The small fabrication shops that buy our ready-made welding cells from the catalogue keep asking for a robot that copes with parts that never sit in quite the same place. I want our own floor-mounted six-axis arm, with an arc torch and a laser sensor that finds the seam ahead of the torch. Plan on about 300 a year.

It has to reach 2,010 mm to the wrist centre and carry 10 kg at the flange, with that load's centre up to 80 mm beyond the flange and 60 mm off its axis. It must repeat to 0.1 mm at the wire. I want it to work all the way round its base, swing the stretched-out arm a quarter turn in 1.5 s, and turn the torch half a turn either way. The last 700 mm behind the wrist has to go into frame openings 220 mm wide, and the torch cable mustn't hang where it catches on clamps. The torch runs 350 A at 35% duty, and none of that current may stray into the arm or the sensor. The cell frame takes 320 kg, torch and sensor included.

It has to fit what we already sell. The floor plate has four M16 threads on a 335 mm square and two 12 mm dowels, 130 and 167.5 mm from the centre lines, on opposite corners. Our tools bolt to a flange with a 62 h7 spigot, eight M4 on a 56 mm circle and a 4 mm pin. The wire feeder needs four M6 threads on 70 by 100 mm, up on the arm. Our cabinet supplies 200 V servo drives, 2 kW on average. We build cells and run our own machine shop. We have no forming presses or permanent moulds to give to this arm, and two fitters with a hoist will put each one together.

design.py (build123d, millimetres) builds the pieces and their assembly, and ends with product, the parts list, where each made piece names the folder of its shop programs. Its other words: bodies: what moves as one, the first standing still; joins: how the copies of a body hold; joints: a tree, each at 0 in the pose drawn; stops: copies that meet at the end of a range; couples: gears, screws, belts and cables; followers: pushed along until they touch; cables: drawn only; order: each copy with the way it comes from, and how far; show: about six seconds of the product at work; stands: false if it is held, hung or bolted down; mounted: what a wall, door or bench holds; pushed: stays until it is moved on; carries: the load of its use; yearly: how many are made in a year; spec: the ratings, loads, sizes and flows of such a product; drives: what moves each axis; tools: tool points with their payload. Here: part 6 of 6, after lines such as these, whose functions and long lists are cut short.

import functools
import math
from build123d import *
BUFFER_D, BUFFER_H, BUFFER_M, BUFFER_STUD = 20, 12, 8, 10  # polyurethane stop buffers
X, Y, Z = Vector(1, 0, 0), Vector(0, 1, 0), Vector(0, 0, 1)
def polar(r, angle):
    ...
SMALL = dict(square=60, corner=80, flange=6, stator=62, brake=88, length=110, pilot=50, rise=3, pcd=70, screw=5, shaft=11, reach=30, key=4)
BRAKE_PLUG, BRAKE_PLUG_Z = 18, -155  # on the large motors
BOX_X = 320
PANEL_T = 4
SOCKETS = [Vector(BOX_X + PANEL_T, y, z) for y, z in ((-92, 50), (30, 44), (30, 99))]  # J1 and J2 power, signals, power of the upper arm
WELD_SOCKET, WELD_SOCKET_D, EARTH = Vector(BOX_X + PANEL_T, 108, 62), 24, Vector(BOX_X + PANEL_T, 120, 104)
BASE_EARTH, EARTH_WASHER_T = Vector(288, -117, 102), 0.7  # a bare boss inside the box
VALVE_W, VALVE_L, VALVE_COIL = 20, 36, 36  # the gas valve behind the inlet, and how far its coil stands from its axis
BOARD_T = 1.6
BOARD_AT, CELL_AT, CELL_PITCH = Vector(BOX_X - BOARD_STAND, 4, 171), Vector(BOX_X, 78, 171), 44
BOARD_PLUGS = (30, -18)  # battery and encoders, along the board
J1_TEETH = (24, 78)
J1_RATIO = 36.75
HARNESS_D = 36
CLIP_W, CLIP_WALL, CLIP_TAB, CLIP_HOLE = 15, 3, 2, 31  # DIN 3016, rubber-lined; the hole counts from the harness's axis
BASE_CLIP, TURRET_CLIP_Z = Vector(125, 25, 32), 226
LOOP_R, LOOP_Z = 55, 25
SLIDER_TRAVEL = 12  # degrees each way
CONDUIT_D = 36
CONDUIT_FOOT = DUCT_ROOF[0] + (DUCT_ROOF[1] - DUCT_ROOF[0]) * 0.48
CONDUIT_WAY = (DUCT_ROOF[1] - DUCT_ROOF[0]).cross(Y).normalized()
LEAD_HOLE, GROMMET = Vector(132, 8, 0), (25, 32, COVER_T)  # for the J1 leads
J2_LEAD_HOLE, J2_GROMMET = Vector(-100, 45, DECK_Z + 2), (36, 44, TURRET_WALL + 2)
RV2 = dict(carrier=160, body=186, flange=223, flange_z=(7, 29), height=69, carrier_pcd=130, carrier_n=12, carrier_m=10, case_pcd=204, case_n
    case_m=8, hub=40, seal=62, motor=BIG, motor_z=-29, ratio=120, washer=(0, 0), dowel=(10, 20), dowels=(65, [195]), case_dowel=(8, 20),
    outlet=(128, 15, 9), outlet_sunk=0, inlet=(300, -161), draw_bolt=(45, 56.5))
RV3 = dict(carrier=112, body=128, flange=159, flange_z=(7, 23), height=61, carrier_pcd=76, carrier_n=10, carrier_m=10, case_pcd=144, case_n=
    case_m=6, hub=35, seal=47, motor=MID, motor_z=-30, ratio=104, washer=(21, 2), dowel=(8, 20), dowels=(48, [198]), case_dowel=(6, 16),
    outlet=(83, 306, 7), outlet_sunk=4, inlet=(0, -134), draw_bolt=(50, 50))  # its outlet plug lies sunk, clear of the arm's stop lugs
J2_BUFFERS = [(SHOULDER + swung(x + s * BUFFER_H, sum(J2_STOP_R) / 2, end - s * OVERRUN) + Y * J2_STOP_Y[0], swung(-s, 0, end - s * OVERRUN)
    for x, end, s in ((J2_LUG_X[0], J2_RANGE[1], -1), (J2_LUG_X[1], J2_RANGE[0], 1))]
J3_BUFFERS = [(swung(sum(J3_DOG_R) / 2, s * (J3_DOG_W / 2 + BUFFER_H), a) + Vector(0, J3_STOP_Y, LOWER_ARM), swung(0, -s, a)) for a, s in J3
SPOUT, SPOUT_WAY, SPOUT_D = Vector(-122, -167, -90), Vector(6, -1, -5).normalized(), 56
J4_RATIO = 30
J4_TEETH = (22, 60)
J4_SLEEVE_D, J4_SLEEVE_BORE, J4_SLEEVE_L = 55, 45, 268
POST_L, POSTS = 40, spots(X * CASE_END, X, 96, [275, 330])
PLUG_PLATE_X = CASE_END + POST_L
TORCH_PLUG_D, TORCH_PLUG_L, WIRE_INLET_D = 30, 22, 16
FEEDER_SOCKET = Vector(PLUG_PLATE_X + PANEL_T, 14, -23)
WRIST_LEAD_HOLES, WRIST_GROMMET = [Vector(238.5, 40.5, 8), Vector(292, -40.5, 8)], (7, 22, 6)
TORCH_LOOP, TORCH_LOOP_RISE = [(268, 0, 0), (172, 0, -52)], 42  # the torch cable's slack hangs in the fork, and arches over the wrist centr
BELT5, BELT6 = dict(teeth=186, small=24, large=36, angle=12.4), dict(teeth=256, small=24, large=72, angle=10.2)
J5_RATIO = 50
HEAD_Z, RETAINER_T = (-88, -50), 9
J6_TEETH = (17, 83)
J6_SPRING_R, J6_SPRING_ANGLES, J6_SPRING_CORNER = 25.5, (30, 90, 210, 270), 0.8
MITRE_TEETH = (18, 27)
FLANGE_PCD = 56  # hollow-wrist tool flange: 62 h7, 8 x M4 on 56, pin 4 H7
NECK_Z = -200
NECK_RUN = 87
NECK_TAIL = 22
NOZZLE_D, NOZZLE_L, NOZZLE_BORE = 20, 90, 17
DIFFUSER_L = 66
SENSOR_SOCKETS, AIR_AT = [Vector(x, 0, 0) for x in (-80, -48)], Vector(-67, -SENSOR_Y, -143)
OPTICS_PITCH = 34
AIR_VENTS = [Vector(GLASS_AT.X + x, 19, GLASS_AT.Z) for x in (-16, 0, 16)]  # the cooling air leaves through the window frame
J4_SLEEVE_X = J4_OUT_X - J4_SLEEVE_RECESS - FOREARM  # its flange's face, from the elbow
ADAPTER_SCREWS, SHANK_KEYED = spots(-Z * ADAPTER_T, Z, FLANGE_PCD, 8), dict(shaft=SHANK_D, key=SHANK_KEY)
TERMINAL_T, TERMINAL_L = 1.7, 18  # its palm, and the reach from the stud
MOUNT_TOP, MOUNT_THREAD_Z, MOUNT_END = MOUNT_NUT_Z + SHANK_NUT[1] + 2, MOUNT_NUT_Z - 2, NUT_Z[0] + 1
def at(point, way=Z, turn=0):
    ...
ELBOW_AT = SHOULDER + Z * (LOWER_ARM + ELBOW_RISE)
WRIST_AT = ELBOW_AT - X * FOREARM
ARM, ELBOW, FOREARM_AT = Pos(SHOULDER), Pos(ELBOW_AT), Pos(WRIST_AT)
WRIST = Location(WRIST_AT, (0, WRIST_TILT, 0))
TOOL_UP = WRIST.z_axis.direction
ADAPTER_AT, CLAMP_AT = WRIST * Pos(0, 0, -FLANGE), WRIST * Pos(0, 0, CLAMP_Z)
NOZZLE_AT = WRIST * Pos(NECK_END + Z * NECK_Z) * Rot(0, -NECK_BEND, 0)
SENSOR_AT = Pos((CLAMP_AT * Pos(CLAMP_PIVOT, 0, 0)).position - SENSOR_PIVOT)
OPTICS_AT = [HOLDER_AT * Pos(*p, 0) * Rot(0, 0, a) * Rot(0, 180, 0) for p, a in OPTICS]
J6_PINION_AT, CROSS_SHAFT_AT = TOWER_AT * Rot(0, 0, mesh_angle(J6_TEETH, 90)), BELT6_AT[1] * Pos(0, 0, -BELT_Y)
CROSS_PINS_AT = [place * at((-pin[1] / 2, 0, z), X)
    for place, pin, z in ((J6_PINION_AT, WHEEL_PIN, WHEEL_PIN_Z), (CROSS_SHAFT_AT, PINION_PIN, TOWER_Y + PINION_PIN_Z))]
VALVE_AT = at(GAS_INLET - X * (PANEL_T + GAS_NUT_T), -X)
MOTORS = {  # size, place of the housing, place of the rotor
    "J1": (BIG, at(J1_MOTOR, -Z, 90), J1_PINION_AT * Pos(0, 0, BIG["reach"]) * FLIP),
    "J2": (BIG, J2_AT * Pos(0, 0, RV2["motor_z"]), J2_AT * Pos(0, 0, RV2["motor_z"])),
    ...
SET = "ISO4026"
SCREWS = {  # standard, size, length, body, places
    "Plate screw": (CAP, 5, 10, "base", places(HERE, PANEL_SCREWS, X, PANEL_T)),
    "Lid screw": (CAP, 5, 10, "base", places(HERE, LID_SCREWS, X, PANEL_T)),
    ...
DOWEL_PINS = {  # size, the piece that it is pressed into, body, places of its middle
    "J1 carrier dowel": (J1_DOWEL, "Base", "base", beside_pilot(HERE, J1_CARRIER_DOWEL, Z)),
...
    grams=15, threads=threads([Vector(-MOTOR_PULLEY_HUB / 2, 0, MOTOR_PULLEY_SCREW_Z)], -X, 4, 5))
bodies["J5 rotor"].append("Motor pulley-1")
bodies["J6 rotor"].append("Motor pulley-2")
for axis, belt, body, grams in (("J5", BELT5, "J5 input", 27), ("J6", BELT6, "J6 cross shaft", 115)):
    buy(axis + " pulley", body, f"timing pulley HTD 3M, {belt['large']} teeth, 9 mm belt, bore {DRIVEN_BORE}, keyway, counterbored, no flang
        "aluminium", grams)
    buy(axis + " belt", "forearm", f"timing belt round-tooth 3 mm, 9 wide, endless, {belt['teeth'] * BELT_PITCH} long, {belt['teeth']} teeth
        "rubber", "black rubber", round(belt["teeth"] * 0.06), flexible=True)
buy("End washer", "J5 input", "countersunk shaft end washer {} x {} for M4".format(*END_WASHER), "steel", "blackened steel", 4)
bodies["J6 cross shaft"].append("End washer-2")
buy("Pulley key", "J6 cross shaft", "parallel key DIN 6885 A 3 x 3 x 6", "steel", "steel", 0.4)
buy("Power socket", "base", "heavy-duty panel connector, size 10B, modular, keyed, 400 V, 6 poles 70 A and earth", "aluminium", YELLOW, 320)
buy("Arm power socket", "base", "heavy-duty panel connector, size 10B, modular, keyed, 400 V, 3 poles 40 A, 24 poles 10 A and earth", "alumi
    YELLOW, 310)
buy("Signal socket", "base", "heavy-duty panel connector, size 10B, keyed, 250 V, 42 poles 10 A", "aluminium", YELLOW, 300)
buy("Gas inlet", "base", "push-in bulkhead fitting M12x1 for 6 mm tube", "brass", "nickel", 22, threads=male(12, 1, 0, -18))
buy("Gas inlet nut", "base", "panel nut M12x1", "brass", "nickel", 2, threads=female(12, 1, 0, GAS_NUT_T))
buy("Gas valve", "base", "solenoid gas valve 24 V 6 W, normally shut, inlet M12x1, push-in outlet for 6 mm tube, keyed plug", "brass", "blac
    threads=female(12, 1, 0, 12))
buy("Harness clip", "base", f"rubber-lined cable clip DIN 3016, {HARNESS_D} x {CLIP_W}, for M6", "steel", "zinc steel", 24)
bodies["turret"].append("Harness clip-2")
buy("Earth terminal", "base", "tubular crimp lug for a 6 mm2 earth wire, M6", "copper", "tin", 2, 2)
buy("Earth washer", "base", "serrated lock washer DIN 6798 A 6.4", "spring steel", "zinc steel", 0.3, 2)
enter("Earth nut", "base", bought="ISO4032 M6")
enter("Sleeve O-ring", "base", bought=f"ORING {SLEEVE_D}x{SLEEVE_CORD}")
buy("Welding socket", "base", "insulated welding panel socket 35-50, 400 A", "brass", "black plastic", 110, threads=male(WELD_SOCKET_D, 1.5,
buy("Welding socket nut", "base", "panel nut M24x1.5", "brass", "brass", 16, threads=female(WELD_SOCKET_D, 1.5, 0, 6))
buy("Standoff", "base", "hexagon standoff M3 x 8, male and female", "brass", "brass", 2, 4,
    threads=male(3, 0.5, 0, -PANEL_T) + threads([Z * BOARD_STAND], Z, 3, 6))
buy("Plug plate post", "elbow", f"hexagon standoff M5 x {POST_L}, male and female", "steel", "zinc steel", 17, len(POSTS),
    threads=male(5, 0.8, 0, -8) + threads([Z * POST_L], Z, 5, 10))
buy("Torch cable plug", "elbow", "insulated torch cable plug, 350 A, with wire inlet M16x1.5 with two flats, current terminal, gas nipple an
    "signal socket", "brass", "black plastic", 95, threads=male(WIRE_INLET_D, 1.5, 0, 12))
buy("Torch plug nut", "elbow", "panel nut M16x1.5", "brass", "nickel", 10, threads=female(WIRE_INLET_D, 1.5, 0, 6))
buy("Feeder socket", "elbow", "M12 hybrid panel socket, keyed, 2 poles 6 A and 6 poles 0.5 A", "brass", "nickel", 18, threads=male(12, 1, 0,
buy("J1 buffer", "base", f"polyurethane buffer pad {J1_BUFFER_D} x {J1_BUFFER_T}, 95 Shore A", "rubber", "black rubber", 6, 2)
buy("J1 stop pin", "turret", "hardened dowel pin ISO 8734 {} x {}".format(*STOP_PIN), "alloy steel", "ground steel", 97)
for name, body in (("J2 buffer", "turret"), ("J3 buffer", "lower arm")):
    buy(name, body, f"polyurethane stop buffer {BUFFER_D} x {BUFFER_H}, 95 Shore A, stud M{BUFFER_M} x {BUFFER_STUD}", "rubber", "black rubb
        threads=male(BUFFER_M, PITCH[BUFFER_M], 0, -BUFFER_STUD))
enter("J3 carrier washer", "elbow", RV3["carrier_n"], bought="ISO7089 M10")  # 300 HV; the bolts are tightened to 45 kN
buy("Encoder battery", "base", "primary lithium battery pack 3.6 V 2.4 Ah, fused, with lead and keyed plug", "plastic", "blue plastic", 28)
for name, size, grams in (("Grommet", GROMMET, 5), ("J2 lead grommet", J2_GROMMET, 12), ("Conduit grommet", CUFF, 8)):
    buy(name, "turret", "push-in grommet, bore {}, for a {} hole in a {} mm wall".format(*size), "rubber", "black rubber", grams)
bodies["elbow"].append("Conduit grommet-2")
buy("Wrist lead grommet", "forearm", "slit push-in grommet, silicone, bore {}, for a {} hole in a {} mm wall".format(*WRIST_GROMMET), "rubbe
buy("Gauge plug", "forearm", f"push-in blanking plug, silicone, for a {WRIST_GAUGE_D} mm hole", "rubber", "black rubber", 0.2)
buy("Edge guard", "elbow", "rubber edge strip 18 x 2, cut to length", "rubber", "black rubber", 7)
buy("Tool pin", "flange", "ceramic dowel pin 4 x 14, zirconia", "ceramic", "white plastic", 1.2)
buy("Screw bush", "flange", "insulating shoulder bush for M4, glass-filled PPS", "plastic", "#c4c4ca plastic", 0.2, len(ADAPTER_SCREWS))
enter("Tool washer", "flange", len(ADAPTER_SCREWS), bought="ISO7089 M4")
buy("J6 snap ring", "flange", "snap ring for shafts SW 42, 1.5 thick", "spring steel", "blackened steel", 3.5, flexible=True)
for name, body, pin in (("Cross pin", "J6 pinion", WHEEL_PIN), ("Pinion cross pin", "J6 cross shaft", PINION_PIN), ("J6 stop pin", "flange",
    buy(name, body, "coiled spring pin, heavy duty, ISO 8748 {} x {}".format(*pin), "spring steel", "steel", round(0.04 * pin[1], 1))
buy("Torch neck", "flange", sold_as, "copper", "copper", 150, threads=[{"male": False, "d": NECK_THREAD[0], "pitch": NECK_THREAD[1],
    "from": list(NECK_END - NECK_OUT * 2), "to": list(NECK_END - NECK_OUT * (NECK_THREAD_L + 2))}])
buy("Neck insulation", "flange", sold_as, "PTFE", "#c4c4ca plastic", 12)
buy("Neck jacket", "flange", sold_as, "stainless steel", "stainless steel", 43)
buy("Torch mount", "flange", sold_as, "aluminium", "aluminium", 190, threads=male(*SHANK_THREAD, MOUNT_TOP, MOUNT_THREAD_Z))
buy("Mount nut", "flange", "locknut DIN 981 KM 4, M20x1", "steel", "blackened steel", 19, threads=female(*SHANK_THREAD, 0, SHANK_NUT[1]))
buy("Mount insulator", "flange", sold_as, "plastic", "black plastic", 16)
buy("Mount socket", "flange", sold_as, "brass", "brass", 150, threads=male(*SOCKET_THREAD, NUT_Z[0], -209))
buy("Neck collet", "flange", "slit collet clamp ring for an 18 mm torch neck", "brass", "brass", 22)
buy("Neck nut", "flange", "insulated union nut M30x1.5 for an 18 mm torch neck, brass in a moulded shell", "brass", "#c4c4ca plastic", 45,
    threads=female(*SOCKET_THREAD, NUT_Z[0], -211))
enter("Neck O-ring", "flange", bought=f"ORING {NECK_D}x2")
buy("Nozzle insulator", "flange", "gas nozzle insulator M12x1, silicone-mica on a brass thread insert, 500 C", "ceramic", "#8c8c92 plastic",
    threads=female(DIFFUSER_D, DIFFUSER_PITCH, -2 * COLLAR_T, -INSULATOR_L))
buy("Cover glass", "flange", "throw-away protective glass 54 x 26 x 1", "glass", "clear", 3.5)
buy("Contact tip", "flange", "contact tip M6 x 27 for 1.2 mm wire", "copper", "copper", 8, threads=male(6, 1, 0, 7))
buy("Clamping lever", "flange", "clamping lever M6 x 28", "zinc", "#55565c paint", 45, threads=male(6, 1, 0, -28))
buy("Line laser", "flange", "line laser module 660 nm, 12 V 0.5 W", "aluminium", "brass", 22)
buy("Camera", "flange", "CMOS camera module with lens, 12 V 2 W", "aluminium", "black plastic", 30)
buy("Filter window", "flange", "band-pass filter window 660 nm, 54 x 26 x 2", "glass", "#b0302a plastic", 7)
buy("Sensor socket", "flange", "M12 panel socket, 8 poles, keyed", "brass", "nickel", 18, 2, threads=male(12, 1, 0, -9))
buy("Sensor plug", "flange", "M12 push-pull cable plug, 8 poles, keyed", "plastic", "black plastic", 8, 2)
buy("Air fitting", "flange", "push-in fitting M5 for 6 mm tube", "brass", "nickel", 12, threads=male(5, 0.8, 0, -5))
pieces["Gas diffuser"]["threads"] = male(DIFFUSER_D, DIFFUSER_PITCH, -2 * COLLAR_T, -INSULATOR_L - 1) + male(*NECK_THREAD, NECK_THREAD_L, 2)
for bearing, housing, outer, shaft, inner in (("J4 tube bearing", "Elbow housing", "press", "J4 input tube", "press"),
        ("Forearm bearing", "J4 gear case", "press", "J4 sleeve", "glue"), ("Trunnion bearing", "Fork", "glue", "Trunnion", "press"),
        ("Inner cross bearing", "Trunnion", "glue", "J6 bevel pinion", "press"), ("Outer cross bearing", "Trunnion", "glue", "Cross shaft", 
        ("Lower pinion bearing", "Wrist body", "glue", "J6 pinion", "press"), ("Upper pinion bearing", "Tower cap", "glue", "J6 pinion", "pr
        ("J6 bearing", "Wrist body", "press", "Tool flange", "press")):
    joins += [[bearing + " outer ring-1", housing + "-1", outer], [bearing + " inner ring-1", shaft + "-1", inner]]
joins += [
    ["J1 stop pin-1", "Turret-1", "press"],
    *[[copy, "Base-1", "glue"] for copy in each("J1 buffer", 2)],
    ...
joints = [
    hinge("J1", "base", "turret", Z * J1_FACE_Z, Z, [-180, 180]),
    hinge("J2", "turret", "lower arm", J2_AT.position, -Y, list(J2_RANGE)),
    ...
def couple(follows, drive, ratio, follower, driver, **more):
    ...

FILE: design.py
couples = [
    couple("J1 wheel", "J1", -J1_RATIO, "J1 reducer input-1", "J1 reducer carrier-1", unit=True),
    couple("J1 rotor", "J1 wheel", -J1_TEETH[1] / J1_TEETH[0], "J1 pinion-1", "J1 wheel-1"),
    couple("J2 rotor", "J2", -RV2["ratio"], "J2 reducer input gear-1", "J2 reducer case-1", unit=True),
    couple("J3 rotor", "J3", RV3["ratio"], "J3 reducer input gear-1", "J3 reducer case-1", unit=True),
    couple("J4 input", "J4", -J4_RATIO, "J4 reducer wave generator-1", "J4 reducer output-1", unit=True),
    couple("J4 rotor", "J4 input", -J4_TEETH[1] / J4_TEETH[0], "J4 bevel pinion-1", "J4 bevel wheel-1"),
    couple("J5 input", "J5", -J5_RATIO, "J5 reducer wave generator-1", "J5 reducer output-1", unit=True),
    couple("J5 rotor", "J5 input", BELT5["large"] / BELT5["small"], "Motor pulley-1", "J5 pulley-1", belt="J5 belt-1"),
    couple("J6 pinion", "J6", -J6_TEETH[1] / J6_TEETH[0], "J6 pinion-1", "J6 wheel-1"),
    couple("J6 cross shaft", "J6 pinion", -MITRE_TEETH[1] / MITRE_TEETH[0], "J6 bevel pinion-1", "J6 bevel wheel-1"),
    couple("J6 rotor", "J6 cross shaft", BELT6["large"] / BELT6["small"], "Motor pulley-2", "J6 pulley-1", belt="J6 belt-1"),
]
# The J6 driver limits its motor to twice the rated torque, which is what the bevel gears and their bearings bear.
drives = [{"joint": axis, "by": [f"{axis} motor stator-1", f"{axis} motor rotor-1"], "rated": rated, "peak": peak, "speed": speed, "brake": True,
    **({"with": "J5"} if axis == "J6" else {})}
          for axis, rated, peak, speed in (("J1", 980, 2450, 197), ("J2", 1000, 2500, 190), ("J3", 412, 1029, 210), ("J4", 30, 48, 410),
          ("J5", 25, 56, 410), ("J6", 12, 24, 610))]


def put(names, way=None, travel=60, **more):
    names = [copy for name in ([names] if isinstance(names, str) else names)
        for copy in ([name] if name[0] == "@" or name.rpartition("-")[2].isdigit() else each(name))]
    return {"put": names, **({"from": [round(v, 6) for v in way], "travel": travel} if way is not None else {}), **more}


def screw_in(name):
    """A set of screws along their own axes; those that point different ways go in one by one."""
    _, m, length, _, where = SCREWS[name]
    ways = [place.z_axis.direction for place in where]
    if all((way - ways[0]).length < 1e-6 for way in ways):
        return [put(name, ways[0], length + 2 * m + 30 * (SCREWS[name][0] == SET))]
    return [put(copy, way, length + 2 * m) for copy, way in zip(each(name), ways)]


def pin_in(name):
    (_, length), _, _, where = DOWEL_PINS[name]
    return put(name, where[0].z_axis.direction, length)


def buffers_in(name, feet):
    return [put(copy, way, BUFFER_STUD + 2) for copy, (_, way) in zip(each(name, 2), feet)]


def between_flanges(name):
    """The forearm's screws come down beside its ribs, four from above and four from below."""
    way, copies = SCREWS[name][4][0].z_axis.direction, each(name)
    return [put(half, path=[list(way * 35), [0, 0, up]]) for half, up in ((copies[:4], 60), (copies[4:], -60))]


def group(name, *steps):
    return {"group": name, "steps": [s for step in steps for s in (step if isinstance(step, list) else [step])]}


def unit(name, *parts):
    return [f"{name} {part}" for part in parts]


def servo(axis):
    return unit(axis + " motor", "stator", "rotor", "brake", "encoder")


def geared_servo(axis):
    """The reducer's input gear is sold loose: it is bolted to the motor's shaft, and goes in with the motor."""
    return group(axis + " motor", put(servo(axis)), put(axis + " reducer input gear", -Y, 55), put(axis + " draw washer", -Y, 12), screw_in(axis + " draw bolt"))


def rings(name):
    return unit(name, "outer ring", "inner ring")


NOZZLE_DOWN = -NOZZLE_AT.z_axis.direction
order = group(
    "robot",
    group("J1 sleeve", put("J1 sleeve"), put("J1 sleeve liner", Z, 145), put("Sleeve O-ring", Z, 145)), put("Base"), put("@J1 sleeve", -Z, 240),
    screw_in("Sleeve screw"), screw_in("J1 grease inlet"), put("Harness clip-1", -Z, 60), screw_in("Base clip screw"),
    put(each("J1 buffer", 2), Z, 40), put("J1 stop slider", Z, 40), pin_in("J1 carrier dowel"),
    put("Earth washer-2", X, 40), put("Earth terminal-2", path=[[6, 0, 0], [0, 10, 0], [34, 0, 0]]), screw_in("Base earth screw"),
    group("J1 reducer", put(unit("J1 reducer", "carrier", "case", "input")), put("J1 wheel", Z, 20), screw_in("J1 wheel screw")),
    group("turret cover", put("Turret cover"), put("Grommet", Z, 12)),
    group("harness bracket", put("Harness bracket"), put("Harness clip-2", Y, 10), screw_in("Turret clip screw")),
    group("turret", put("Turret"), put("J1 seal", -Z, 60), put("J1 stop pin", -Z, 30), pin_in("J1 case dowel"), pin_in("J2 carrier dowel"),
    buffers_in("J2 buffer", J2_BUFFERS), screw_in("J2 grease outlet"), put("@J1 reducer", -Z, 60), screw_in("J1 case bolt"),
    put("@harness bracket", path=[[0, 0, 24], [0, 68, 0], [0, 0, 420]]), screw_in("Harness bracket screw"), put("@turret cover", Z, 380),
    screw_in("Turret cover screw"), screw_in("Duct plug"),
          screw_in("J1 grease plug"), put("J2 lead grommet", Z, 20), put("Conduit grommet-1", CONDUIT_WAY, 16)),
    put("@turret", Z, 130), screw_in("J1 carrier bolt"), put("Floor plate", -Z, 10), screw_in("Floor screw"),
    group("J1 motor", put(servo("J1")), put("J1 pinion", -Z, 40), screw_in("J1 pinion set screw")), put("@J1 motor", Z, 130),
    screw_in("J1 motor screw"),
    group("lower arm", put("Lower arm"), pin_in("J2 case dowel"), pin_in("J3 case dowel"), screw_in("Arm grease inlet"), buffers_in("J3 buffer", J3_BUFFERS),
    put(unit("J2 reducer", "carrier", "case"), Y, 60), screw_in("J2 case bolt"),
    put(unit("J3 reducer", "carrier", "case"), Y, 50), screw_in("J3 case bolt")),
    put("@lower arm", -Y, 40), screw_in("J2 carrier bolt"), put("J2 seal", Y, 120), geared_servo("J2"), put("@J2 motor", Y, 230),
    screw_in("J2 motor screw"),
    group("elbow", put("Elbow housing"), pin_in("J3 carrier dowel"), pin_in("J4 case dowel"), screw_in("J3 grease outlet")),
    put("@elbow", Y, 130), put(each("J3 carrier washer", RV3["carrier_n"]), Y, 30), screw_in("J3 carrier bolt"),
    put("Edge guard", X, 22), screw_in("J4 grease plug"), put("J3 seal", Y, 100),
    geared_servo("J3"), put("@J3 motor", Y, 165), screw_in("J3 motor screw"),
    group("J4 reducer", put(unit("J4 reducer", "case", "output", "wave generator")), put("J4 input tube", X, 20), screw_in("J4 input screw")),
    put("@J4 reducer", -X, 200), screw_in("J4 case screw"), put(rings("J4 tube bearing"), X, 40), put("J4 bevel wheel", X, 40),
    screw_in("J4 wheel set screw"),
    group("gear case", put("J4 gear case"), screw_in("Gear case plug")), put("@gear case", X, 50), screw_in("Gear case screw"),
    group("J4 motor", put(servo("J4")), put("J4 bevel pinion", Y, 40), screw_in("J4 pinion set screw")), put("@J4 motor", -Y, 40),
    screw_in("J4 motor screw"),
    group("forearm tube", put("Forearm tube"), put("J4 sleeve", X, 40), screw_in("J4 sleeve screw"), pin_in("J4 output dowel"), pin_in("Fork dowel")),
    put("@forearm tube", -X, 270), between_flanges("J4 output screw"), put(rings("Forearm bearing"), X, 30), put("J4 seal", X, 20),
    put(each("Plug plate post", len(POSTS)), X, 12),
    group("torch plug", put("Torch plug plate"), put("Torch cable plug", -X, 20), put("Torch plug nut", X, 15), put("Feeder socket", X, 12)),
    put("@torch plug", X, 20), screw_in("Plug plate screw"),
    put("Fork", -X, 30), between_flanges("Fork screw"), put(each("Wrist lead grommet", 2), -Z, 30),
    group("pinion shaft", put("J6 pinion"), put(rings("Lower pinion bearing"), TOOL_UP, 95), put("J6 bevel wheel", TOOL_UP, 45),
    put("Cross pin", CROSS_PINS_AT[0].z_axis.direction, 20), put(rings("Upper pinion bearing"), TOOL_UP, 12), put("Upper pinion shim", TOOL_UP, 5)),
    group("J6 wheel", put("J6 wheel"), put("J6 inner seal", -TOOL_UP, 8)),
    # The ring is laid on the free springs and turned 8 degrees against them; then the stop pin is driven in.
    group("flange", put("Tool flange"), put(rings("J6 bearing"), TOOL_UP, 20), put("@J6 wheel", TOOL_UP, 20), screw_in("J6 wheel screw"),
    put(each("J6 wheel spring", len(J6_SPRING_ANGLES)), TOOL_UP, 12), put("J6 wheel ring", TOOL_UP, 10), put("J6 snap ring", TOOL_UP, 6),
    put("J6 stop pin", TOOL_UP, 14)),
    group("retainer", put("Bearing retainer"), put("J6 seal", TOOL_UP, 12)),
    group("wrist", put("Wrist body"), pin_in("J5 output dowel"), put("Cable bush", -TOOL_UP, 45), put("Lower pinion shim", TOOL_UP, 105),
    put("@pinion shaft", TOOL_UP, 120), put("Tower cap", TOOL_UP, 30), screw_in("Tower cap screw"), put("@flange", -TOOL_UP, 35),
    put("@retainer", -TOOL_UP, 20), screw_in("Retainer screw"), screw_in("Grease plug")),
    put("@wrist", -X, 140), pin_in("J5 case dowel"), put(unit("J5 reducer", "case", "output", "wave generator"), -Y, 40), screw_in("J5 case screw"),
    screw_in("J5 output screw"),
    group("cross shaft", put("Cross shaft"), put("J6 bevel pinion", -Y, 20), put("Pinion cross pin", CROSS_PINS_AT[1].z_axis.direction, 16),
    put(rings("Inner cross bearing"), Y, 30)),
    group("trunnion", put("Trunnion"), put(rings("Trunnion bearing"), -Y, 20), put("Mesh shim", -Y, 12), put("@cross shaft", -Y, 35),
    put("Preload shim", Y, 20), put(rings("Outer cross bearing"), Y, 20), put("Pulley key", CROSS_SHAFT_AT.x_axis.direction, 4)),
    put("@trunnion", Y, 35), screw_in("Trunnion screw"), put("Gauge plug", Y, 10),
    # Each endless belt is slid on from the side with its motor slackened, then tensioned
    *[step for axis, k, out, cover in (("J5", 1, -Y, "Near"), ("J6", 2, Y, "Far")) for step in (
        group(axis + " motor", put(servo(axis)), put(f"Motor plate-{k}", out, 35), screw_in(axis + " motor screw"),
        put(f"Motor pulley-{k}", out, 30), screw_in(axis + " motor pulley set screw")),
        put(f"@{axis} motor", out, 135), screw_in(axis + " plate screw"), put(axis + " pulley", out, 20), put(f"End washer-{k}", out, 6),
        screw_in(axis + " pulley screw"), put(axis + " belt", in_place="wound"),
        put(cover + " fork cover", out, 25), screw_in(cover + " cover screw"))],
    put("Elbow cap", -Y, 40), screw_in("Elbow cap screw"), put("Conduit grommet-2", SPOUT_WAY, 16),
    group("connector plate", put("Connector plate"), put(["Power socket", "Signal socket", "Arm power socket"], X, 25), screw_in("Socket screw"),
    put("Gas inlet", X, 25), put("Gas inlet nut", -X, 20), put("Gas valve", -X, 15), put("Welding socket", X, 30), put("Welding socket nut", -X, 25),
          screw_in("Earth screw"), put("Earth washer-1", -X, 12), put("Earth terminal-1", -X, 12), put("Earth nut", -X, 12)),
    put("@connector plate", X, 50), screw_in("Plate screw"),
    group("battery lid", put("Battery lid"), put(each("Standoff", 4), -X, 8), put("Battery board", -X, 10), screw_in("Board screw"),
    put("Encoder battery", -X, 10), screw_in("Cell screw")),
    put("@battery lid", X, 40), screw_in("Lid screw"),
    group("torch mount", put("Torch adapter"), put(["Torch mount", "Mount insulator", "Mount socket"], -TOOL_UP, 40), put("Mount nut", TOOL_UP, 12)),
    put("Tool pin", -TOOL_UP, 12), put("Insulating flange", -TOOL_UP, 15), put("@torch mount", -TOOL_UP, 25),
    put(each("Screw bush", len(ADAPTER_SCREWS)), -TOOL_UP, 10), put(each("Tool washer", len(ADAPTER_SCREWS)), -TOOL_UP, 10), screw_in("Tool screw"),
    put("Neck O-ring", -TOOL_UP, 16),
    group("nozzle", put("Nozzle insulator"), put("Nozzle", NOZZLE_DOWN, 32)),
    group("torch neck", put(["Torch neck", "Neck insulation", "Neck jacket"]), put("Gas diffuser", NOZZLE_DOWN, 20), put("Contact tip", NOZZLE_DOWN, 12),
    put("@nozzle", NOZZLE_DOWN, 90),
          put("Clamp insulator", TOOL_UP, 65), put("Sensor clamp", TOOL_UP, 65), screw_in("Clamp screw"), put("Neck nut", TOOL_UP, 35),
          put("Neck collet", TOOL_UP, 30)),
    put("@torch neck", -TOOL_UP, 35),
    group("optics", put("Optics holder"), put(["Line laser", "Camera"], Y, 10), screw_in("Optics screw")),
    group("window frame", put("Window frame"), put("Cover glass", Z, 4)),
    group("sensor", put("Sensor housing"), put("Filter window", -Z, 8), put("@window frame", -Z, 8), screw_in("Frame screw"),
    put("@optics", Y, 55), screw_in("Holder screw"),
    put(each("Sensor socket", 2), Z, 15), put("Air fitting", -Y, 10), put("Sensor lid", Y, 10), screw_in("Sensor lid screw"),
          put("Spatter shield", X, 10), screw_in("Shield screw"), put("Sensor bracket", X, 10), screw_in("Bracket screw"), pin_in("Tilt pin")),
    put("@sensor", -Y, 60), put("Clamping lever", Y, 35), put(each("Sensor plug", 2), Z, 15),
)["steps"]


# ================================================================ cables
# Supply, from the controller's cabinet through the sockets in the base. The cabinet holds the fuses, and its stop button opens the contactor
# before all six servo drivers.
#   Power socket:  200 V three-phase from two drivers, J1 and J2, 18 A (54 A peak) each, on its 70 A poles; protective earth to the base's earth boss.
#   Arm power socket: 200 V three-phase from four drivers: J3 9 A (27 A peak) on the 40 A poles; J4 to J6 1.6 A (5 A peak) each, 24 V 4 A from six
#                  brake outputs and 24 V 4 A for the wire feeder on 23 of the 10 A poles; earth to the plate's screw, and in each motor lead to its link.
#                  Two two-core leads take 24 V 0.9 A each from it to the J1 and J2 brakes; the other four brakes are fed through the power trunk.
#   Signal socket: 5 V 1 A and a serial pair to each of the six encoders; 12 V 0.5 A and video for the seam sensor; the feeder's tacho;
#                  24 V 0.25 A to the gas valve behind the gas inlet; and the torch's collision switch, a 24 V closed loop in the stop circuit, through
#                  the signal trunk, a two-core lead to the torch cable's plug, and the torch cable.
#   Welding socket and gas inlet: 350 A at 40 V, 35% duty, and 20 l/min of shielding gas, from the welding source. The lead is 50 mm2 (16 W/m at that
#                  duty), and insulated for 105 C like all that shares the conduit with it.
#   Battery board: 3.6 V from the encoder battery, through a diode, keeps the six encoders counting without mains; 0.22 F bridges three minutes.
# Leads: J1 and J2 each have a motor, a brake and an encoder lead; J3 has a power lead (motor and brake) and an encoder lead; J4, J5 and J6 each
#   have one hybrid lead. All that pass J1 or J4 are robot cables, rated for 360 degrees of twist a metre.
#   The leads above J2 share two trunk cables (J3 on 1.5 mm2, the rest on 0.5) and the grey conduit; the sensor's two leads feed the camera and the line laser.
#   The torch cable carries current, gas, the wire's liner and the collision switch's two cores, from the plug behind the J4 sleeve to the mount.
#   It is 1,160 long, 20 more than the straight wrist takes; the slack hangs in the fork, and lets J5 bend it to either limit on three diameters.
#   The wire feeder belongs to the welding set: its bracket bolts on the elbow's pads and holds it behind the plug, in line with the wire inlet,
#   and its lead plugs into the feeder socket. The cell's air line plugs into the sensor.
#   The cables inside the conduit and the torch cable, and the splices at their ends, are not drawn
def cable(d, finish, *legs):
    """Each leg is a body and its corners; the corners are rounded to more than three diameters."""
    corners = [(body, Vector(p)) for body, *points in legs for p in points]
    ways = [(b[1] - a[1]).normalized() for a, b in zip(corners, corners[1:])]
    through = [[corners[0][0], list(corners[0][1]), list(ways[0])]]
    for (body, p), before, after in zip(corners[1:], ways, ways[1:]):
        reach = 3.2 * d * math.tan(math.radians(before.get_angle(after)) / 2)
        through += [[body, list(p - before * reach), list(before)],
            [body, list(p + after * reach), list(after)]] if reach > 1 else [[body, list(p), list(after)]]
    return {"d": d, "finish": finish, "through": through + [[corners[-1][0], list(corners[-1][1]), list(ways[-1])]]}


def flowing(d, finish, first, last, *legs):
    """A hanging cable: a smooth curve through its points, from one direction to another."""
    points = [(body, Vector(p)) for body, *run in legs for p in run]
    ways = [first, *((b[1] - a[1]).normalized() + (c[1] - b[1]).normalized() for a, b, c in zip(points, points[1:], points[2:])), last]
    return {"d": d, "finish": finish, "through": [[body, list(p), list(Vector(way).normalized())] for (body, p), way in zip(points, ways)]}


def joined(*runs):
    return {**runs[0], "through": [p for k, run in enumerate(runs) for p in run["through"][k > 0:]]}


def on(place, *points):
    return [(place * Pos(*p)).position for p in points]


def plug(axis, encoder=False, side=0):
    """Where a lead meets a motor's plug: from outside, or from one side."""
    m, place, _ = MOTORS[axis]
    if m is SMALL:
        return on(place, (10, -24, 11 - m["length"]))[0]
    width, y, z = (20, -0.35 * m["square"] - 4, 16 - m["length"]) if encoder else (28, -m["square"] / 2 - 11, 28 - m["stator"])
    return on(place, (side * width / 2, y - (0 if side else 10 if encoder else 13), z))[0]


def brake_plug(axis, side=0):
    m, place, _ = MOTORS[axis]
    return on(place, (side * BRAKE_PLUG / 2, -m["square"] / 2 - BRAKE_PLUG / (2 if side else 1), BRAKE_PLUG_Z))[0]


def behind(socket, across, up, run, depth=18):
    """Straight out of a socket's back."""
    return [socket + Vector(-depth - k * run, across, up) for k in (0, 1)]


def in_grommet(hole, x, y, *heights):
    return [Vector(hole.X + x, hole.Y + y, z) for z in heights]


def into_conduit(x, y, z):
    return Vector(CONDUIT_END.X + x, CONDUIT_END.Y + y, z), CONDUIT_END + Vector(x, y, 0)


LOOP = [(BASE_CLIP - X * CLIP_W / 2, -X), (Vector(40, BASE_CLIP.Y, LOOP_Z), -X), (Vector(-LOOP_R, BASE_CLIP.Y, LOOP_Z), -X),
    (Vector(-2 * LOOP_R - BASE_CLIP.Y / 2, BASE_CLIP.Y / 2 - LOOP_R, LOOP_Z), -Y), (Vector(-LOOP_R, -2 * LOOP_R, LOOP_Z), X), (Vector(0, -LOOP_R, LOOP_Z), Y),
    (Z * (LOOP_Z + LOOP_R), Z)]  # the harness's middle and its direction, from the base's clip to the sleeve


def through_j1(d, finish, angle, to_clip, straight, *from_clip):
    """A line of the J1 harness: through its corners in the base, straight into the clip, round the loop, up the sleeve, and on through
    its corners in the turret. It lies at that angle against the clips' rubber; the welding lead lies inside the others."""
    x, y = polar((HARNESS_D - d) / 2 if d < WELD_LEAD_D else 2, angle)
    beside = lambda p, way: p + (X if way == Z else way.cross(Z)) * x + (Y if way == Z else -Z) * y
    gripped, top = beside(*LOOP[0]), Vector(x, y, TURRET_CLIP_Z - CLIP_W / 2)
    loop = {"through": [["base", list(beside(p, way)), list(way)] for p, way in LOOP] + [["turret", list(top), list(Z)]]}
    return joined(cable(d, finish, ("base", *to_clip, gripped + X * straight, gripped)), loop, cable(d, finish, ("turret", top, (x, y, Vector(from_clip[0]).Z), *from_clip)))


BLACK = "black rubber"
GREY = "#6b6b6e plastic"
BLUE = "#39424f plastic"
TORCH_CABLE_D = 22
POWER, SIGNAL, ARM_POWER = SOCKETS
WELD_LEAD_D = 14
J1_POWER = plug("J1", side=1)
J1_SIGNAL = plug("J1", True, 1)
J2_POWER = plug("J2")
J2_SIGNAL = plug("J2", True)

J3_POWER = plug("J3", side=-1)
J3_SIGNAL = plug("J3", True, -1)
J4_PLUG = plug("J4")
J1_BRAKE = brake_plug("J1", 1)
J2_BRAKE = brake_plug("J2")
CONDUIT_TOP, SLEEVE_MOUTH = ELBOW_AT + SPOUT - SPOUT_WAY * 22, J4_SLEEVE_X + J4_SLEEVE_L
CONDUIT_END, PLUG_X = CONDUIT_FOOT - CONDUIT_WAY * 18, PLUG_PLATE_X - TORCH_PLUG_L / 2


def from_conduit(u, v):
    return on(at(CONDUIT_TOP, -SPOUT_WAY), (u, v, 0))[0]


def out_of_elbow(start, x, wy, wz, *points):
    """From the conduit's top, out of the elbow's rear window as far as x, and on through those points."""
    return ("elbow", start, *on(ELBOW, (-205, -150, wz + 22), (-205, wy, wz), (x, wy, wz), *points))


def to_forearm(start, y, z, wy, wz):
    """Round into the J4 sleeve, beside the torch cable."""
    return out_of_elbow(start, SLEEVE_MOUTH + 23, wy, wz, (SLEEVE_MOUTH + 23, y, z), (SLEEVE_MOUTH - 40, y, z))


def to_wrist_motor(axis, hole, drop):
    """From so far under the fork's floor, up through its grommet."""
    return [*on(FOREARM_AT, hole - Z * drop), Vector(*list(on(FOREARM_AT, hole)[0])[:2], plug(axis).Z)]


def sensor_lead(k, y, z, wy, wz, side, sag):
    top = on(SENSOR_AT, SENSOR_SOCKETS[k] + Z * 34)[0]
    inside = cable(6, BLACK, to_forearm(from_conduit(12, 12 * k - 6), y, z, wy, wz), ("forearm", *on(FOREARM_AT, (700, y, z), (300, y, z))))
    return joined(inside, flowing(6, BLACK, -X, -Z, ("forearm", *on(FOREARM_AT, (300, y, z), (200, side, -17), (110, side, -6))),
        ("wrist", WRIST_AT + Vector(-8, side, 22)),
                                  ("flange", WRIST_AT + Vector(-130, side / 2, 16 + sag), top + Vector(74, 0, 104 + sag), top + Vector(14, 0, 52),
                                  top)))


cables = [
    through_j1(10, BLACK, 345, [*behind(POWER, 25, -1, 15), (211, 10, 35)], 49, *in_grommet(LEAD_HOLE, 2, 7, 268, J1_POWER.Z), J1_POWER),
    through_j1(5, BLACK, 50, [*behind(ARM_POWER, 13, -13, 8), (261, 39, 59)], 44, *in_grommet(LEAD_HOLE, -2, -4, 251, 312), (J1_BRAKE.X, 61, J1_BRAKE.Z),
    J1_BRAKE),
    through_j1(6, BLACK, 22, [*behind(SIGNAL, 15, -12, 12), (170, 47, 25)], 37, *in_grommet(LEAD_HOLE, -8, -3, 259, 325), (J1_SIGNAL.X, 55, J1_SIGNAL.Z),
    J1_SIGNAL),
    through_j1(10, BLACK, 165, [*behind(POWER, 25, -11, 9), (229, -32, 32)], 32, *in_grommet(J2_LEAD_HOLE, 1, -6, 262, 304), J2_POWER - Z * 18, J2_POWER),
    through_j1(5, BLACK, 104, [*behind(ARM_POWER, 6, -13, 8), (260, 35, 67)], 58, *in_grommet(J2_LEAD_HOLE, 6, 12, 250, 298), J2_BRAKE - Z * 17, J2_BRAKE),
    through_j1(6, BLACK, 128, [*behind(SIGNAL, -12, -13, 24), (270, 19, 27)], 45, *in_grommet(J2_LEAD_HOLE, 14, -1, 253, 307), J2_SIGNAL - Z * 16, J2_SIGNAL),
    through_j1(13, BLACK, 225, [*behind(ARM_POWER, -18, -8, 16), (172, 6, 44)], 24, (-53, -55, 268), (-76, -136, 252), *into_conduit(-7, 0, 238)),  # power trunk
    through_j1(9, BLACK, 300, [*behind(SIGNAL, -9, 11, 27), (214, 32, 69)], 37, (-3, -42, 260), (-48, -178, 250), *into_conduit(4, 11, 266)),  # signal trunk
    through_j1(WELD_LEAD_D, BLACK, 45, [*behind(WELD_SOCKET, 0, 0, 22, 24), (196, 18, 52)], 27, (-14, -49, 272), (-71, -186, 239), *into_conduit(7, -5, 260)),
    through_j1(6, BLUE, 268, [*on(VALVE_AT, Z * (VALVE_L - 10), Z * (VALVE_L + 8)), (170, 37, 61)], 24, (-25, -81, 252), (-50, -185, 238),
    *into_conduit(0, -14, 249)),  # gas
    cable(4, BLACK, ("base", *behind(SIGNAL, 24, -13, 44), *on(VALVE_AT, (8 - VALVE_COIL, 0, VALVE_L + 18), (8 - VALVE_COIL, 0, VALVE_L)))),  # gas valve
    flowing(CONDUIT_D, GREY, CONDUIT_WAY, -SPOUT_WAY, ("turret", CONDUIT_END, CONDUIT_FOOT + CONDUIT_WAY * 10),
    ("lower arm", (-133, -220, 480), (-128, -224, 640), (-120, -229, 755), (-112, -229, 1015), (-105, -214, 1128), (-122, -196, 1230)),
    ("elbow", ELBOW_AT + SPOUT + SPOUT_WAY * 20, CONDUIT_TOP)),
    cable(9, BLACK, ("elbow", from_conduit(-8, 8), *on(ELBOW, (-172, -148, -58), (-205, -40, -76), (-130, 10, -108)), J3_POWER + Z * 64, J3_POWER)),
    cable(6, BLACK, ("elbow", from_conduit(-9, -4), *on(ELBOW, (-174, -152, -54), (-220, -40, -76), (-140, 20, -104)), J3_SIGNAL + Z * 66,
    J3_SIGNAL)),
    cable(7, BLACK, ("elbow", from_conduit(0, -13), *on(ELBOW, (-185, -155, -42), (-185, -110, -50)), Vector(J4_PLUG.X, -110, J4_PLUG.Z - 26),
    J4_PLUG - Z * 26, J4_PLUG)),
    cable(7, BLACK, to_forearm(from_conduit(6, 9), -17, 0, -110, -58),
    ("forearm", *on(FOREARM_AT, (700, -17, 0), (600, -4, 21), (480, 19, 5), (305, 16, 0), (272, 30, -18)), *to_wrist_motor("J5", WRIST_LEAD_HOLES[0], 26))),
    cable(7, BLACK, to_forearm(from_conduit(0, 13), -15, 9, -110, -50),
    ("forearm", *on(FOREARM_AT, (700, -15, 9), (620, 10, 19), (520, 19, -10), (420, 8, -19), (292, 8, -20)), *to_wrist_motor("J6", WRIST_LEAD_HOLES[1], 28))),
    cable(WELD_LEAD_D, BLACK, out_of_elbow(from_conduit(0, 0), PLUG_X, -97, -66, (PLUG_X, -52, -66), (PLUG_X, *polar(TORCH_PLUG_D / 2, 232)))),  # welding current
    cable(6, BLUE, out_of_elbow(from_conduit(-6, -10), PLUG_X + 7, -86, -50, (PLUG_X + 7, *polar(TORCH_PLUG_D / 2, 195)))),  # gas
    cable(6, BLACK, out_of_elbow(from_conduit(9, 0), -34, -86, -79, (-34, FEEDER_SOCKET.Y, FEEDER_SOCKET.Z), FEEDER_SOCKET - X * 9)),  # feeder
    cable(4, BLACK, out_of_elbow(from_conduit(6, -11), PLUG_X + 7, -84, -60, (PLUG_X + 7, -40, 20), (PLUG_X + 7, *polar(TORCH_PLUG_D / 2, 150)))),  # collision switch
    cable(TORCH_CABLE_D, GREY, ("elbow", ELBOW_AT + X * (PLUG_PLATE_X - TORCH_PLUG_L)), ("forearm", *on(FOREARM_AT, (700, 0, 0), *TORCH_LOOP)),
    ("wrist", *on(WRIST, Z * TORCH_LOOP_RISE, Z * HEAD_Z[1])), ("flange", *on(WRIST, Z * MOUNT_TOP))),
    flowing(4, "steel", -TOOL_UP, NOZZLE_DOWN, ("flange", *on(WRIST, Z * MOUNT_TOP, (0, 0, NECK_Z - NECK_RUN + 30), (0, 0, NECK_Z - NECK_RUN)),
    *on(NOZZLE_AT, (0, 0, NECK_TAIL), (0, 0, 0), (0, 0, 7 - DIFFUSER_L)))),  # wire liner
    sensor_lead(0, -16, -7, -110, -68, -24, 4),
    sensor_lead(1, -11, -13, -108, -78, -17, -3),
    *[flowing(3, BLACK, -Z, -Z, ("flange", *on(SENSOR_AT, socket - Z * 9), *on(module, (0, OPTICS_PITCH / 2 - 4, 17))))
    for socket, module in zip(SENSOR_SOCKETS, OPTICS_AT[::-1])],
    *[cable(1.5, finish, ("base", CELL_AT + Vector(-18, 0, 4 * s), CELL_AT + Vector(-32, 0, 4 * s),
    BOARD_AT + Vector(-24, BOARD_PLUGS[0] - 1.25 * s, 2 * s), BOARD_AT + Vector(-BOARD_T, BOARD_PLUGS[0] - 1.25 * s, 0)))
      for s, finish in ((1, "red plastic"), (-1, "black plastic"))],
    cable(4, BLACK, ("base", BOARD_AT + Vector(-BOARD_T, BOARD_PLUGS[1], 0), BOARD_AT + Vector(-34, BOARD_PLUGS[1], 0),
    (BOARD_AT.X - 34, SIGNAL.Y - 26, 56), (BOX_X + PANEL_T - 18, SIGNAL.Y - 26, 56))),
    cable(4, "green plastic", ("base", (BOX_X + PANEL_T - 18, BASE_EARTH.Y, 61), (BASE_EARTH.X + 3.5, BASE_EARTH.Y, 61),
    BASE_EARTH + Vector(3.5, 0, 9 - TERMINAL_L))),  # earth of the base
    cable(4, "green plastic", ("base", (BOX_X + PANEL_T - 18, ARM_POWER.Y + 20, EARTH.Z), (288, ARM_POWER.Y + 20, EARTH.Z), (288, 72, EARTH.Z),
    EARTH + Vector(-PANEL_T - 3.5, -32, 0), EARTH + Vector(-PANEL_T - 3.5, 9 - TERMINAL_L, 0))),  # earth of the plate
]


product = {
    "name": "Six-axis hollow-wrist welding robot with arc torch and laser seam sensor",
    "yearly": 300,
    "pieces": pieces,
    "bodies": bodies,
    "joins": joins,
    "joints": joints,
    "couples": couples,
    "drives": drives,
    "followers": [{"joint": "J1 stop", "between": ["J1 stop slider-1", "J1 stop pin-1"], "pushed": True}],
    "stops": [{"joint": "J1 stop", "at": s * SLIDER_TRAVEL, "between": ["J1 stop slider-1", f"J1 buffer-{k}"]} for k, s in ((1, -1), (2, 1))],
    "tools": [{"on": "Tool flange-1", "at": list(ADAPTER_AT.position), "payload_kg": 10}],
    "cables": cables,
    "order": order,
    "carries": [{"on": ["Tool flange-1"], "newtons": 100}],
    "stands": False,
    "mounted": ["Base-1"],
    "show": [
        {"move": {"J1": -35, "J2": 20, "J3": -8, "J5": -12}, "seconds": 1.2},
        {"move": {"J2": 38, "J3": 2, "J4": 25, "J5": 30, "J6": -110}, "seconds": 1},
        {"move": {"J1": 30, "J4": -25, "J6": 110}, "seconds": 2.4, "steady": True},
        {"move": {"J2": 18, "J3": -25, "J4": 0, "J5": 22}, "seconds": 1, "steady": True},
        {"move": {"J1": 0, "J2": 0, "J3": 0, "J5": 0, "J6": 0}, "seconds": 1.2},
    ],
    "spec": {
        "grams": 283000,
        "volts": 200,
        "watts": 2000,
        "mates": [["Tool flange-1", f"PCD {FLANGE_PCD}"]],
        "flows": [
            {"of": "argon", "bar": 0.2, "in": list(on(WRIST, (0, 0, MOUNT_TOP - 3))[0]), "out": list(on(NOZZLE_AT, (0, 0, 2 - NOZZLE_L))[0]), "bore": 2},
            {"of": "air", "bar": 0.1, "in": list(on(SENSOR_AT, AIR_AT - Y * 38)[0]), "out": list(on(SENSOR_AT, AIR_VENTS[1] - Z * 1.5)[0]), "bore": 2},
        ],
    },
}
